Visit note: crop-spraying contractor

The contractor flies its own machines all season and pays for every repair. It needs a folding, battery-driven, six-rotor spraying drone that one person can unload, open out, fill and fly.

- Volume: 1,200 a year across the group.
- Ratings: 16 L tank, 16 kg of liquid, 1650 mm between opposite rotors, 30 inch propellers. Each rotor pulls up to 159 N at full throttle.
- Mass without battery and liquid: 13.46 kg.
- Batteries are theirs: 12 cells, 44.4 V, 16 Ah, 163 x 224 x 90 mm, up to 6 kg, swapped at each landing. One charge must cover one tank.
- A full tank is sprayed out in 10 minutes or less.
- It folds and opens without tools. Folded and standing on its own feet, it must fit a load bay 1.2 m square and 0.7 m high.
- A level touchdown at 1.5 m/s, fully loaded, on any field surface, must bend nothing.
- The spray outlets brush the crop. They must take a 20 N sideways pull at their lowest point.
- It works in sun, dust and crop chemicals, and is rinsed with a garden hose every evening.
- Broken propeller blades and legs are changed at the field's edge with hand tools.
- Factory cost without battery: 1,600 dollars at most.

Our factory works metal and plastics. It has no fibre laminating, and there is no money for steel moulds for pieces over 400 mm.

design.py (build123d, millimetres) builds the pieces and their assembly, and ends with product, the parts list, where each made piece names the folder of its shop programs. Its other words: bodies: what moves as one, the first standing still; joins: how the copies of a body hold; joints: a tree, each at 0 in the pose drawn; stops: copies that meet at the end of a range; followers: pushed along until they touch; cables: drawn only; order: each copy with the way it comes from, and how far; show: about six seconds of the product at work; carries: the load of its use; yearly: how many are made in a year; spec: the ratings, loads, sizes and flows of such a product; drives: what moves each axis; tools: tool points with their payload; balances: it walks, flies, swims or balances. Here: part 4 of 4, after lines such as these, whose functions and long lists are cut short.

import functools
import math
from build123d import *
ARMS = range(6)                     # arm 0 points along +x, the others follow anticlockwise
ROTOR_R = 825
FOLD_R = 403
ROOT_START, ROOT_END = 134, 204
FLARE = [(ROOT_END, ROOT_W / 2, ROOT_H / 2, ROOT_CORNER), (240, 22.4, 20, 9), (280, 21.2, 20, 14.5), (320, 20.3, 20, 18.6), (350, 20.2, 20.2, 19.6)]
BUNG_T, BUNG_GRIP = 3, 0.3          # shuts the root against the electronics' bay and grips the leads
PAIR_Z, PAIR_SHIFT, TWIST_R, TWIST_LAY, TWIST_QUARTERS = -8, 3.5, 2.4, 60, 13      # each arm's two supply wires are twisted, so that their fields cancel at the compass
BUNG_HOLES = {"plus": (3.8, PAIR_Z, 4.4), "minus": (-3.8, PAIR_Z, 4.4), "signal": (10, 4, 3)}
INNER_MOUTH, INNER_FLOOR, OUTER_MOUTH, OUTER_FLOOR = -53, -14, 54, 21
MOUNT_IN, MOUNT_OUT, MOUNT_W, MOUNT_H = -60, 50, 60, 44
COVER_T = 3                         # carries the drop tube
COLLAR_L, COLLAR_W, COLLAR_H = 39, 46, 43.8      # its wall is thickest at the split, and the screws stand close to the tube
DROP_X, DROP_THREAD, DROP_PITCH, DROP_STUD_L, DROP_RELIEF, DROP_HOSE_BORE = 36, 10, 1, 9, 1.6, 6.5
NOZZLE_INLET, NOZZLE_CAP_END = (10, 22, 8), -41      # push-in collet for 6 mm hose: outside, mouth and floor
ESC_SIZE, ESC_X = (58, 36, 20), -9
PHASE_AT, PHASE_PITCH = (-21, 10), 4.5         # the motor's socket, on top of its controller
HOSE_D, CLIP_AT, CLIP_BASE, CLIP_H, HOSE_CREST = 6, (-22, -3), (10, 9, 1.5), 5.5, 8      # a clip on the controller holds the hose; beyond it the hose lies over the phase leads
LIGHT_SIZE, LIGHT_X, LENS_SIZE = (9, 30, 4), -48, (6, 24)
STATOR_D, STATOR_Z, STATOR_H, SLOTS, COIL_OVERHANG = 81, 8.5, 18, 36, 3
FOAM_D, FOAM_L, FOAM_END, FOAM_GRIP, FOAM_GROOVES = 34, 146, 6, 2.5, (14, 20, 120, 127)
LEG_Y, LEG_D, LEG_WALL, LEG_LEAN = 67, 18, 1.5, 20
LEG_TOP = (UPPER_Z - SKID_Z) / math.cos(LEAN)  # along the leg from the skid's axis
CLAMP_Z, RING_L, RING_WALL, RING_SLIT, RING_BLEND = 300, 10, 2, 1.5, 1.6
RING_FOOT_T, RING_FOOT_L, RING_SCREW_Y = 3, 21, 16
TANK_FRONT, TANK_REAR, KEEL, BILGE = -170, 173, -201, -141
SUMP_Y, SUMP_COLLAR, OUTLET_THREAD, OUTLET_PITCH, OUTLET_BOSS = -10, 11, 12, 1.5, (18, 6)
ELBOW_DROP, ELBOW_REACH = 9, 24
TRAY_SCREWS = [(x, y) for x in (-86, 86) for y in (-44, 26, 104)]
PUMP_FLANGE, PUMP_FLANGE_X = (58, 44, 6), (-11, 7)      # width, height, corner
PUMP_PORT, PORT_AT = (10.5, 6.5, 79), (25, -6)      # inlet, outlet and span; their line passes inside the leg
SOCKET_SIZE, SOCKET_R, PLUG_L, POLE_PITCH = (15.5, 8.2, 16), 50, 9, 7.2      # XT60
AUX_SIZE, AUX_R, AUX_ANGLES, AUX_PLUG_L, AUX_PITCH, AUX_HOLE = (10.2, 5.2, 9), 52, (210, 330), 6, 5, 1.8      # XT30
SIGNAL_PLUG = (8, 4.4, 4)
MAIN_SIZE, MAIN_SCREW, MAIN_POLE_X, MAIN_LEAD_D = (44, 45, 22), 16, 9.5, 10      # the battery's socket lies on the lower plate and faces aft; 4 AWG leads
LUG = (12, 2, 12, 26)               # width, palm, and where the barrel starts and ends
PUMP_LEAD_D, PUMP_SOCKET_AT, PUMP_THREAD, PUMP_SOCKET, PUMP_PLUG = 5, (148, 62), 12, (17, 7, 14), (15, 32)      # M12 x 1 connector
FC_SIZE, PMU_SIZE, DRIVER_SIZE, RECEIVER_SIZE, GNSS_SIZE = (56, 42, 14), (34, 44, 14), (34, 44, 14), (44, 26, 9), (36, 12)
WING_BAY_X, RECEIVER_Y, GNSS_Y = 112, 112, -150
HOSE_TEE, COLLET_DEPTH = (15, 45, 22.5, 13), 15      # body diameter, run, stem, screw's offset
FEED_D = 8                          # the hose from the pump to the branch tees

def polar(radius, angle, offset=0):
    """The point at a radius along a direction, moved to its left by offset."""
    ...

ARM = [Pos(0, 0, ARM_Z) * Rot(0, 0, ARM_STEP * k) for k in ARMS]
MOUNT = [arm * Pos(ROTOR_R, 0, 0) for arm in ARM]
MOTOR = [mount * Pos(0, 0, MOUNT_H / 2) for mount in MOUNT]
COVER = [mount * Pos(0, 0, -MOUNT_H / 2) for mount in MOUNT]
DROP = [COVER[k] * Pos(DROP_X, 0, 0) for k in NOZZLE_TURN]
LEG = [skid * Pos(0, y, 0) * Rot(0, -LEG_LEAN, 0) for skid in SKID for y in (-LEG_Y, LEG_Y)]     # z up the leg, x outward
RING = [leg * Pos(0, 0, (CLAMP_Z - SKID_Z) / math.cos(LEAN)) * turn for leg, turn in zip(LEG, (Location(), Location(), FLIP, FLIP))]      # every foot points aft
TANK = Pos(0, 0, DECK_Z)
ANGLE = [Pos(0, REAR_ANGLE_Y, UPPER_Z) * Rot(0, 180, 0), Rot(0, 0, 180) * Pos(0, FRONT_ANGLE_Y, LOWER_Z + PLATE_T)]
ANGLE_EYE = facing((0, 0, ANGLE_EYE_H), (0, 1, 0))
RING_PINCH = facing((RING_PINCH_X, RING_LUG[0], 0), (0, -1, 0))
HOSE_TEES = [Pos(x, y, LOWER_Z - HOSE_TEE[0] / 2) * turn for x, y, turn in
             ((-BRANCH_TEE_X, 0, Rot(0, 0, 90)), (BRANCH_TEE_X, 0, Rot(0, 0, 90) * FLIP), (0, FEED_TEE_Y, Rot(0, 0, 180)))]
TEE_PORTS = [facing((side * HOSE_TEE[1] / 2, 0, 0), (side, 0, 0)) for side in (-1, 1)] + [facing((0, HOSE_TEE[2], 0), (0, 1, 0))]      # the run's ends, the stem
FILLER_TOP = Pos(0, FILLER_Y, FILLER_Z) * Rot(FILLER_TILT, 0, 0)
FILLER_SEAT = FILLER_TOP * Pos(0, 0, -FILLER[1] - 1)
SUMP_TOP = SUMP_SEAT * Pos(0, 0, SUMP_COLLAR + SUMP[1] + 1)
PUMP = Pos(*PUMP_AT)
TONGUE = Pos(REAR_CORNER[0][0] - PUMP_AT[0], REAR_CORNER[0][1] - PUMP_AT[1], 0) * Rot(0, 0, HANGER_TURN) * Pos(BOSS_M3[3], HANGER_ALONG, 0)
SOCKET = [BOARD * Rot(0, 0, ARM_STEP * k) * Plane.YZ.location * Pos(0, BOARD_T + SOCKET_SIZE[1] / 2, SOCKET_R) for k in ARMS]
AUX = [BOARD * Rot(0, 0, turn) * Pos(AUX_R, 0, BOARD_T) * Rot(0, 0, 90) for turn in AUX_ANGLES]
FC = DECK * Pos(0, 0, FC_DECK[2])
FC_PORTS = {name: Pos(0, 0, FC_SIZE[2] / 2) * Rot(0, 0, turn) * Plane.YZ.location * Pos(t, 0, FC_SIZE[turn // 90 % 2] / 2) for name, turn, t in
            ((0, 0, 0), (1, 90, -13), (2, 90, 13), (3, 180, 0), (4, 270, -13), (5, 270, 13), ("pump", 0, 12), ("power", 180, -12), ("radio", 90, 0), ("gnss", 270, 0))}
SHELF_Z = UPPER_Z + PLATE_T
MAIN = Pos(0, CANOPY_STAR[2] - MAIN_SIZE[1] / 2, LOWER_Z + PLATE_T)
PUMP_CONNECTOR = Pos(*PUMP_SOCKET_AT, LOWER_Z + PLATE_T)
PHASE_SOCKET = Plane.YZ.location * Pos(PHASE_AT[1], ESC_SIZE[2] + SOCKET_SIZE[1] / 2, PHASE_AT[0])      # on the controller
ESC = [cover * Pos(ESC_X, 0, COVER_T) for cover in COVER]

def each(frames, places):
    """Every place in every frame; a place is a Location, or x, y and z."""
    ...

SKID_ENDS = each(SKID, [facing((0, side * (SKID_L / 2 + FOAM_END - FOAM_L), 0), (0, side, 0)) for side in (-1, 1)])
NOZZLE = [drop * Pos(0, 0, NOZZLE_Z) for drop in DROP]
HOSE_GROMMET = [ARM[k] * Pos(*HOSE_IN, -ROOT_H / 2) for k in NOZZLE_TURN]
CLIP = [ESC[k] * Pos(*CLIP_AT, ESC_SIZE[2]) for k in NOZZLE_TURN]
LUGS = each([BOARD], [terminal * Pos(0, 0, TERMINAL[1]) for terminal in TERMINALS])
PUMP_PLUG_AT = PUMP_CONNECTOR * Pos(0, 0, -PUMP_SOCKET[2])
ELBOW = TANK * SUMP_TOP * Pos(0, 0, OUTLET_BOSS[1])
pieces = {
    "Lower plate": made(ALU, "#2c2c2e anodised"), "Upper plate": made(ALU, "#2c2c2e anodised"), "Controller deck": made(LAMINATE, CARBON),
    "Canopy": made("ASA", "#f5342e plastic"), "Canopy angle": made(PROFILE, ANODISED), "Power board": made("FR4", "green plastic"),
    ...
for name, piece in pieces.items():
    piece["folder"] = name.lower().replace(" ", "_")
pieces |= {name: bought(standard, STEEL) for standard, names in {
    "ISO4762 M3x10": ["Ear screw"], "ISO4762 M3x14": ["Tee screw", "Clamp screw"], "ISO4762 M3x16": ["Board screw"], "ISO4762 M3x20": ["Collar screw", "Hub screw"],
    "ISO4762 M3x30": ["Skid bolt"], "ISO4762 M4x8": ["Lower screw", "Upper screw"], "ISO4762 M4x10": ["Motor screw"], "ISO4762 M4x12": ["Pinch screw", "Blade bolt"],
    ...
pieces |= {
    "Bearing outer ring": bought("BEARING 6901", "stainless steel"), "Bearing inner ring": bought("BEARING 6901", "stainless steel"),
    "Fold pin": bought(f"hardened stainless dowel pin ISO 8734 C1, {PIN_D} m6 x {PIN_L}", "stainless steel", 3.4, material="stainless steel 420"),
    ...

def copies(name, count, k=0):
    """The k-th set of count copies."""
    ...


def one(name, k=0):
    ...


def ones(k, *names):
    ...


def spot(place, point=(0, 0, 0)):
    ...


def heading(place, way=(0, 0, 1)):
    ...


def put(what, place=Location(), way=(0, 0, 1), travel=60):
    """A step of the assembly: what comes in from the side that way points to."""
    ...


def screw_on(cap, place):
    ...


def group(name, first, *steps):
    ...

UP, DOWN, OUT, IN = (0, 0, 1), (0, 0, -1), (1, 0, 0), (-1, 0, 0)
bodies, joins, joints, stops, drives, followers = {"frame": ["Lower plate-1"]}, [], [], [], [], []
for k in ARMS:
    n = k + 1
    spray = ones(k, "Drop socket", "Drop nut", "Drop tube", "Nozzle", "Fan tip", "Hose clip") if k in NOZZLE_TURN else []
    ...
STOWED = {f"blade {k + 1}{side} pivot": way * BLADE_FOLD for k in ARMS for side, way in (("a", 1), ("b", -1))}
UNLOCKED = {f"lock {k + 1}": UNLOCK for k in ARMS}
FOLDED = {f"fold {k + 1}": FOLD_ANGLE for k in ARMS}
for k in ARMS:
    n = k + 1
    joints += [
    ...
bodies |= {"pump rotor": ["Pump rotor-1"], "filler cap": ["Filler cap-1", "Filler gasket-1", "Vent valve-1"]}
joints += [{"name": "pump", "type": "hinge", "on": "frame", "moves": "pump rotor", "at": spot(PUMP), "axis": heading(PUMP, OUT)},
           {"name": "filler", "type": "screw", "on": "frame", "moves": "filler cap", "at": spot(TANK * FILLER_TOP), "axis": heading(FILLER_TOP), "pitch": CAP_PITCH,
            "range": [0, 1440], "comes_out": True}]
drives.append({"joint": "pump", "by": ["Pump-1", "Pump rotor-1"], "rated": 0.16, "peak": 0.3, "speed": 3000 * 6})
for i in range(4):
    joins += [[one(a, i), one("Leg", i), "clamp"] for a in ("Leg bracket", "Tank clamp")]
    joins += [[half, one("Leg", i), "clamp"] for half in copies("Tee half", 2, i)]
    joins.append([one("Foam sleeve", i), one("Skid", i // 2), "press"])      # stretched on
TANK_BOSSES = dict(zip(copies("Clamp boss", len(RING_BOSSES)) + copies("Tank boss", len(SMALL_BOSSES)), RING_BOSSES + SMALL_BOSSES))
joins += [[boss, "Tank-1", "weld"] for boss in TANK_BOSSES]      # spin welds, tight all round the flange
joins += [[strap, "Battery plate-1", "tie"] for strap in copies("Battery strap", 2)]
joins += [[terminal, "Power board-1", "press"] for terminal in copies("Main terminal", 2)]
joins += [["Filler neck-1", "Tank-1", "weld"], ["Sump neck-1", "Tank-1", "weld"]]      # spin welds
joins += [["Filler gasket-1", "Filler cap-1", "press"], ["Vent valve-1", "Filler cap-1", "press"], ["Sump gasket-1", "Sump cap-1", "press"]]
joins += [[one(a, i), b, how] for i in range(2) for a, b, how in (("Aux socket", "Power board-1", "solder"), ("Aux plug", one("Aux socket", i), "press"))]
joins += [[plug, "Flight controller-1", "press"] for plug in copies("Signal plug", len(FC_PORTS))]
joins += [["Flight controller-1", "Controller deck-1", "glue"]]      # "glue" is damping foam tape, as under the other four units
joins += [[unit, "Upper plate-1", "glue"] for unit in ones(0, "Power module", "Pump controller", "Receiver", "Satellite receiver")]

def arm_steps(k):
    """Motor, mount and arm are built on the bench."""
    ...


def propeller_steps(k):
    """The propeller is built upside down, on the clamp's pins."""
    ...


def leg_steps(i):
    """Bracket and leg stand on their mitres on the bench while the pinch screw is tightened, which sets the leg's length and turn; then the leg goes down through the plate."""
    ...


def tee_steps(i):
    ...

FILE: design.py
order = [
    {"put": ["Lower plate-1"]}, *[step for i in range(4) for step in leg_steps(i)],
    put(copies("Root post", 30)[24:]), put(copies("Lower screw", 38)[32:], way=DOWN), put("Canopy angle-2"), put(copies("Angle screw", 2, 1), way=DOWN),
    put(copies("Branch tee", 2) + ["Feed tee-1"], way=DOWN), put(copies("Hose tee screw", 3)), put(copies("Hose tee nut", 3), way=DOWN),
    put("Battery socket-1"), put(copies("Battery socket screw", 2), way=DOWN), put("Pump socket-1"), put("Pump socket nut-1", way=DOWN, travel=15),
    group("board", "Power board-1", put(copies("Arm socket", 6) + copies("Aux socket", 2) + copies("Main terminal", 2))),
    put(copies("Board spacer", 4)), put("@board"), put(copies("Deck post", 4)), put(copies("Board screw", 4), way=DOWN), put(copies("Main lug", 2)), put(copies("Terminal screw", 2)),
    *[put(one("Tank clamp", i), LEG[i], DOWN, round(LEG_TOP)) for i in range(4)], *[put(one("Clamp screw", i), RING[i] * RING_PINCH, travel=20) for i in range(4)],
    put(copies("Skid", 2), way=DOWN), *[step for i in range(4) for step in tee_steps(i)], *[put(one("Foam sleeve", i), end, travel=FOAM_L) for i, end in enumerate(SKID_ENDS)],
    *[step for k in ARMS for step in arm_steps(k)],
    *[put(one("Arm plug", k), SOCKET[k], travel=12) for k in ARMS], put(copies("Aux plug", 2)),
    put("Controller deck-1"), put(copies("Deck screw", 4)), put("Flight controller-1"),
    *[put(one("Signal plug", i), port, travel=8) for i, port in enumerate(FC_PORTS.values())],
    group("shelf", "Upper plate-1", put("Canopy angle-1", way=DOWN), put(copies("Angle screw", 2))),
    put("@shelf"), put(copies("Upper screw", 38)), put(ones(0, "Power module", "Pump controller", "Receiver", "Satellite receiver")),
    group("pump", ["Pump-1", "Pump rotor-1"], put("Pump hanger-1", PUMP), put(copies("Pump screw", 4), PUMP)),
    group("lid", "Filler cap-1", put(["Filler gasket-1", "Vent valve-1"], FILLER_TOP, DOWN)),
    group("outlet", "Sump cap-1", put("Sump gasket-1"), put("Outlet elbow-1", way=DOWN)),
    group("tank", "Tank-1", *[put(boss, place, travel=20) for boss, place in TANK_BOSSES.items()], put("Filler neck-1", FILLER_SEAT), put("Sump neck-1", way=DOWN),
          put("Strainer-1", way=DOWN), screw_on("@outlet", TANK * SUMP_TOP), screw_on("@lid", TANK * FILLER_TOP),
          put("Battery plate-1"), put(copies("Battery plate screw", len(TRAY_SCREWS))),
          {"put": copies("Battery strap", 2), "in_place": "threaded"},
          put("@pump", TONGUE, OUT, 120), put(copies("Hanger screw", 2), TONGUE, OUT)),
    put("@tank", way=DOWN, travel=150),      # it rises until its bosses meet the clamps' feet
    *[put(one("Tank screw", i), RING[i], OUT) for i in range(4)],
    put("Pump plug-1", way=DOWN, travel=10),
    put("Canopy-1", travel=100), *[put(copy, angle * ANGLE_EYE) for i, angle in enumerate(ANGLE) for copy in ones(i, "Canopy washer", "Canopy screw")],
    *[step for k in ARMS for step in propeller_steps(k)],
]


def run(d, finish, *points):
    """A cable or hose through points (body, frame, place, direction)."""
    return {"d": d, "finish": finish, "through": [[body, spot(frame, at), heading(frame, Vector(way).normalized())] for body, frame, at, way in points]}


def along_arm(k, core):
    """Across the fold, and on to the mount in a loose helix: it gives 58 mm when the arm folds, of which the hose, farthest from the pin, takes 47."""
    arm, quarters, (start, end), ease = f"arm {k + 1}", 9, (FOLD_R + OUTER_FLOOR, ROTOR_R + MOUNT_IN - COLLAR_L), 50
    step = (end - start - 2 * ease) / (quarters - 2)
    helix = [(arm, ARM[k], (start + ease + step * i, *polar(HELIX_R, angle)), (step, *polar(HELIX_R * math.pi / 2, angle - 90)))
             for i, angle in enumerate(range(LAY[core] - 90, LAY[core] - 90 * quarters, -90))]
    return ([(body, ARM[k], (r, *polar(LAY_R, LAY[core])), OUT) for body, r in (("frame", FOLD_R + INNER_FLOOR), (arm, start))] + helix
            + [(arm, ARM[k], (r, *polar(LAY_R, LAY[core] - 90 * quarters)), OUT) for r in (end, ROTOR_R + MOUNT_IN)])


def through_bung(k, core):
    return "frame", ARM[k], (ROOT_START + BUNG_T / 2, *BUNG_HOLES[core][:2]), OUT


def mid_arm(k, core):
    return "frame", ARM[k], (FLARE[2][0], *polar(LAY_R, LAY[core])), OUT


def twisted(k, core, quarters):
    """One wire of a supply pair, at quarter turns counted from the bung; in its first turn beyond, the pair eases aside for the hose."""
    step = TWIST_LAY / 4
    turns = [(Pos(ROOT_START + BUNG_T / 2 + step * i, PAIR_SHIFT * min(max(i - 1, 0) / 3, 1), PAIR_Z), 90 * i + LAY[core] - LAY["plus"]) for i in quarters]
    return [("frame", ARM[k] * middle, (0, *polar(TWIST_R, angle)), (step, *polar(TWIST_R * math.pi / 2, angle + 90))) for middle, angle in turns]


def out_of(port):
    """A hose from the floor of a tee's collet to its mouth."""
    return [("frame", port, (0, 0, z), UP) for z in (-COLLET_DEPTH, 0)]


def into(port):
    return [("frame", port, (0, 0, z), DOWN) for z in (0, -COLLET_DEPTH)]


RED, BLACK, GREY, HOSE = "red rubber", "black rubber", "grey rubber", "clear"
LAY, LAY_R, HELIX_R = {"signal": 0, "plus": 90, "hose": 180, "minus": 270}, 6.5, 14      # where each lies round the arm's axis at the fold, counted from the pin's side
ESC_END = ESC_X - ESC_SIZE[0] / 2
WORLD = Location()
# Supply rails
#   44.4 V: the operator's pack on the battery plate (12 cells: one of 16 Ah, 163 x 224 x 90, or two 6-cell 22 Ah side by side, 182 x 206 x 64), slid in and plugged in from behind,
#           and held down and against sliding by the two straps, which close round its front and rear faces
#           -> anti-spark socket (250 A, 500 A peak) -> two 4 AWG leads -> bolted lugs -> power board; 100 A in loaded hover, 210 A at the motors' rating, 390 A at their peak.
#           The pack brings its own cell protection. The motors' line has no fuse, since a blown one would drop the aircraft; a diode on the board takes surges.
#           Unplugging the pack isolates everything; the motors stop on disarm or when their signal is lost.
#   44.4 V: power board -> XT60 -> a twisted 12 AWG pair in each arm -> 80 A motor controller (16 A in hover, 65 A peak) -> phase plug -> three leads -> stator. No encoder or brake.
#   12 V:   each motor controller -> its light, 0.1 A.
#   24 V:   power board -> 5 A fuse -> XT30 -> pump controller (5 A) -> sealed socket in the lower plate -> pump lead -> pump, 2.5 A.
#   5 V:    power board -> 2 A fuse -> XT30 -> power module (3 A, senses the pack) -> flight controller -> receiver and satellite receiver.
#   Signal: flight controller -> a keyed lead to each motor controller and to the pump controller. Each motor controller reports its current on that lead,
#           and the flight controller corrects the compass for it.
# The braided sleeve over the leads at each fold and the cable ties aren't drawn
cables = []
for k in ARMS:
    arm = f"arm {k + 1}"
    for core, finish, side in (("plus", RED, 1), ("minus", BLACK, -1)):
        cables.append(run(4.5, finish, ("frame", SOCKET[k], (side * POLE_PITCH / 2, 0, SOCKET_SIZE[2] + PLUG_L), UP), *twisted(k, core, range(-3, 0)), through_bung(k, core),
                          *twisted(k, core, range(1, TWIST_QUARTERS + 1)), *along_arm(k, core), (arm, MOUNT[k], (ESC_END, side * LAY_R, -2), OUT)))
    cables.append(run(3, GREY, ("frame", FC * FC_PORTS[k], (0, 0, SIGNAL_PLUG[2]), UP), ("frame", ARM[k], (ROOT_START - 30, 6, 8), (1, 0.1, -0.15)), through_bung(k, "signal"),
                      mid_arm(k, "signal"), *along_arm(k, "signal"), (arm, MOUNT[k], (ESC_END, 0, -LAY_R), OUT)))
    # the phase leads lie in a loop on the controller, so that the cover comes down 60 mm with them plugged in
    for i in (-1, 0, 1):
        plug, loop_r = ESC[k] * PHASE_SOCKET * Pos(i * PHASE_PITCH, 0, SOCKET_SIZE[2] + PLUG_L), 15 + 4.25 * i
        cables.append(run(3.5, BLACK, (arm, plug, (0, 0, 0), UP), (arm, plug, (-loop_r, -1, loop_r), IN), (arm, plug, (-2 * loop_r, -1, 0), DOWN),
                          (arm, MOTOR[k], (-31, -10 - 4 * i, -2), UP), (arm, MOTOR[k], (-31, -10 - 4 * i, STATOR_Z - COIL_OVERHANG), UP)))
    cables.append(run(2, GREY, (arm, MOUNT[k], (ESC_END, 12, -7), IN), (arm, COVER[k], (LIGHT_X + 2, 12, COVER_T + LIGHT_SIZE[2]), DOWN)))
for finish, lug in zip((RED, BLACK), LUGS):
    cables.append(run(MAIN_LEAD_D, finish, ("frame", MAIN, (lug.position.X, -MAIN_SIZE[1] / 2, MAIN_SIZE[2] / 2), (0, -1, 0)), ("frame", lug, (0, LUG[3], MAIN_LEAD_D / 2), (0, -1, 0))))
SHELF = Pos(0, 0, SHELF_Z)
for aux, side, port in zip(AUX, (-1, 1), ("power", "pump")):
    face = side * (WING_BAY_X - PMU_SIZE[0] / 2)
    cables.append(run(4, RED, ("frame", aux, (0, 0, AUX_SIZE[2] + AUX_PLUG_L), UP), ("frame", SHELF, (side * 70, -16, 6), (side, 0.2, 0)), ("frame", SHELF, (face, -12, 6), (side, 0, 0))))
    cables.append(run(2.5, GREY, ("frame", FC * FC_PORTS[port], (0, 0, SIGNAL_PLUG[2]), UP), ("frame", SHELF, (side * 72, 12, 5), (side, 0, 0)), ("frame", SHELF, (face, 12, 5), (side, 0, 0))))
for port, side, y in (("radio", 1, RECEIVER_Y - RECEIVER_SIZE[1] / 2), ("gnss", -1, GNSS_Y + GNSS_SIZE[0] / 2)):
    cables.append(run(2.5, GREY, ("frame", FC * FC_PORTS[port], (0, 0, SIGNAL_PLUG[2]), UP), ("frame", SHELF, (0, side * 68, 4), (0, side, 0)), ("frame", SHELF, (0, y, 4), (0, side, 0))))
cables.append(run(PUMP_LEAD_D, BLACK, ("frame", SHELF, (WING_BAY_X - DRIVER_SIZE[0] / 2, 18, 10), IN), ("frame", SHELF, (72, 20, 10), IN), ("frame", SHELF, (55, 26, -5), (0, 0.3, -1)),
                  ("frame", SHELF, (72, 33, -21), (1, 0.15, 0)), ("frame", SHELF, (125, 38, -13), (1, 0.5, 0.1)), ("frame", PUMP_CONNECTOR, (0, 0, PUMP_SOCKET[1]), DOWN)))
cables.append(run(PUMP_LEAD_D, BLACK, ("frame", PUMP_PLUG_AT, (0, 0, -PUMP_PLUG[1]), DOWN), ("frame", RING[1], (11, 13, 105), (-0.2, 0.2, -1)),
                  *[("frame", RING[1], (-3, RING_SCREW_Y, z), DOWN) for z in (40, -10)], ("frame", PUMP, (6, -54, 24), (-0.3, 0, -1)),
                  ("frame", PUMP, (-2, -PUMP_FLANGE[0] / 2, 0), (0, 1, 0))))
# Liquid: sump -> 12 mm suction hose -> pump -> 8 mm hose -> three tees -> a 6 mm hose inside each spraying arm and drop tube -> nozzle.
# The hoses pass round the battery's room and under the electronics' bay
PORTS = PUMP * Pos(PORT_AT[0], 0, PORT_AT[1])
cables.append(run(12, HOSE, ("frame", ELBOW, (ELBOW_REACH, 0, ELBOW_DROP), OUT), ("frame", PORTS, (-52, -108, -16), (1, 0.55, 0.2)),
                  ("frame", PORTS, (0, -PUMP_PORT[2] / 2, 0), (0, 1, 0))))
cables.append(run(FEED_D, HOSE, ("frame", PORTS, (0, PUMP_PORT[2] / 2, 0), (0, 1, 0)), ("frame", PORTS, (-6, PUMP_PORT[2] / 2 + 34, 33), (-0.3, 0, 1)),
                  ("frame", TANK, (142, TANK_REAR + 5, -50), (-0.2, -0.2, 1)), ("frame", WORLD, (137, 135, 445), (0, -1, 0.7)),
                  *[("frame", WORLD, (134, y, 468), (0, -1, 0)) for y in (LEG_Y, -LEG_Y)], ("frame", WORLD, (90, -120, 482), (-1, -0.35, 0.15)),
                  ("frame", HOSE_TEES[2], (-30, HOSE_TEE[2] + 30, -2), OUT), *into(HOSE_TEES[2] * TEE_PORTS[2])))

for side, tee, feed, (beside, behind) in ((-1, HOSE_TEES[0], TEE_PORTS[1], (3, 2)), (1, HOSE_TEES[1], TEE_PORTS[0], (0, 1))):
    z, (large, rear, stem) = tee.position.Z, each([tee], TEE_PORTS)
    cables.append(run(FEED_D, HOSE, *out_of(HOSE_TEES[2] * feed), ("frame", WORLD, (side * 92, -61, z - 2), (side, 0.7, 0)), *into(large)))
    bend, heads = 20, {beside: Vector(side, 0, 0), behind: Vector(-side * 0.55, 0.83, 0)}
    starts = {beside: out_of(stem), behind: [*out_of(rear), ("frame", WORLD, (side * 127, LEG_Y + 5, z - 6), (0, 1, -0.15))]}
    for k, start in starts.items():
        arm, entry = f"arm {k + 1}", Pos(HOSE_GROMMET[k].position)
        cables.append(run(HOSE_D, HOSE, *start, ("frame", entry, tuple(Vector(0, 0, -bend) - heads[k] * bend), tuple(heads[k])), ("frame", entry, (0, 0, 1), UP),
                          ("frame", HOSE_GROMMET[k], (bend, -1, bend + 1), OUT), mid_arm(k, "hose"), *along_arm(k, "hose"),
                          *[(arm, CLIP[k], (end * CLIP_BASE[0] / 2, 0, CLIP_H), OUT) for end in (-1, 1)],
                          *[(arm, ESC[k], (x - ESC_X, CLIP_AT[1], ESC_SIZE[2] + HOSE_CREST), OUT) for x in (0, DROP_X - bend)],
                          (arm, DROP[k], (0, 0, DROP_STUD_L + 2), DOWN), (arm, NOZZLE[k], (0, 0, NOZZLE_INLET[2]), DOWN)))

PEAK_THRUST = 159      # newtons at each rotor, at full throttle on a full pack
SPIN = {f"spin {k + 1}": 1440 for k in ARMS}
product = {
    "name": "Folding crop-spraying hexacopter, 1650 mm, 16 L",
    "yearly": 1200,
    "pieces": pieces, "bodies": bodies, "joins": joins, "joints": joints, "stops": stops, "followers": followers, "drives": drives, "cables": cables, "order": order,
    "balances": True,
    # the payload is the liquid, and the tool point the middle of the tank
    "tools": [{"on": "Tank-1", "at": [0, SUMP_Y, CLAMP_Z], "payload_kg": 16}],
    "carries": [{"on": ["Tank-1"], "newtons": 160}, {"on": ["Battery plate-1"], "newtons": 60}],
    "show": [{"move": SPIN | {"pump": 1440}, "seconds": 3, "steady": True},
             {"move": STOWED | UNLOCKED, "seconds": 1}, {"move": FOLDED, "seconds": 1.5},
             {"move": dict.fromkeys(FOLDED, 0), "seconds": 1}, {"move": dict.fromkeys(STOWED | UNLOCKED, 0), "seconds": 1}],
    "spec": {"grams": 13460, "volts": 44.4, "loads": [{"on": "Motor mount-1", "newtons": PEAK_THRUST, "way": UP, "at": spot(MOTOR[0])}],
             "flows": [{"of": "water", "bar": 0.03, "in": spot(TANK * FILLER_SEAT), "out": spot(ELBOW, (ELBOW_REACH - 1, 0, ELBOW_DROP)), "bore": 6}]},
}
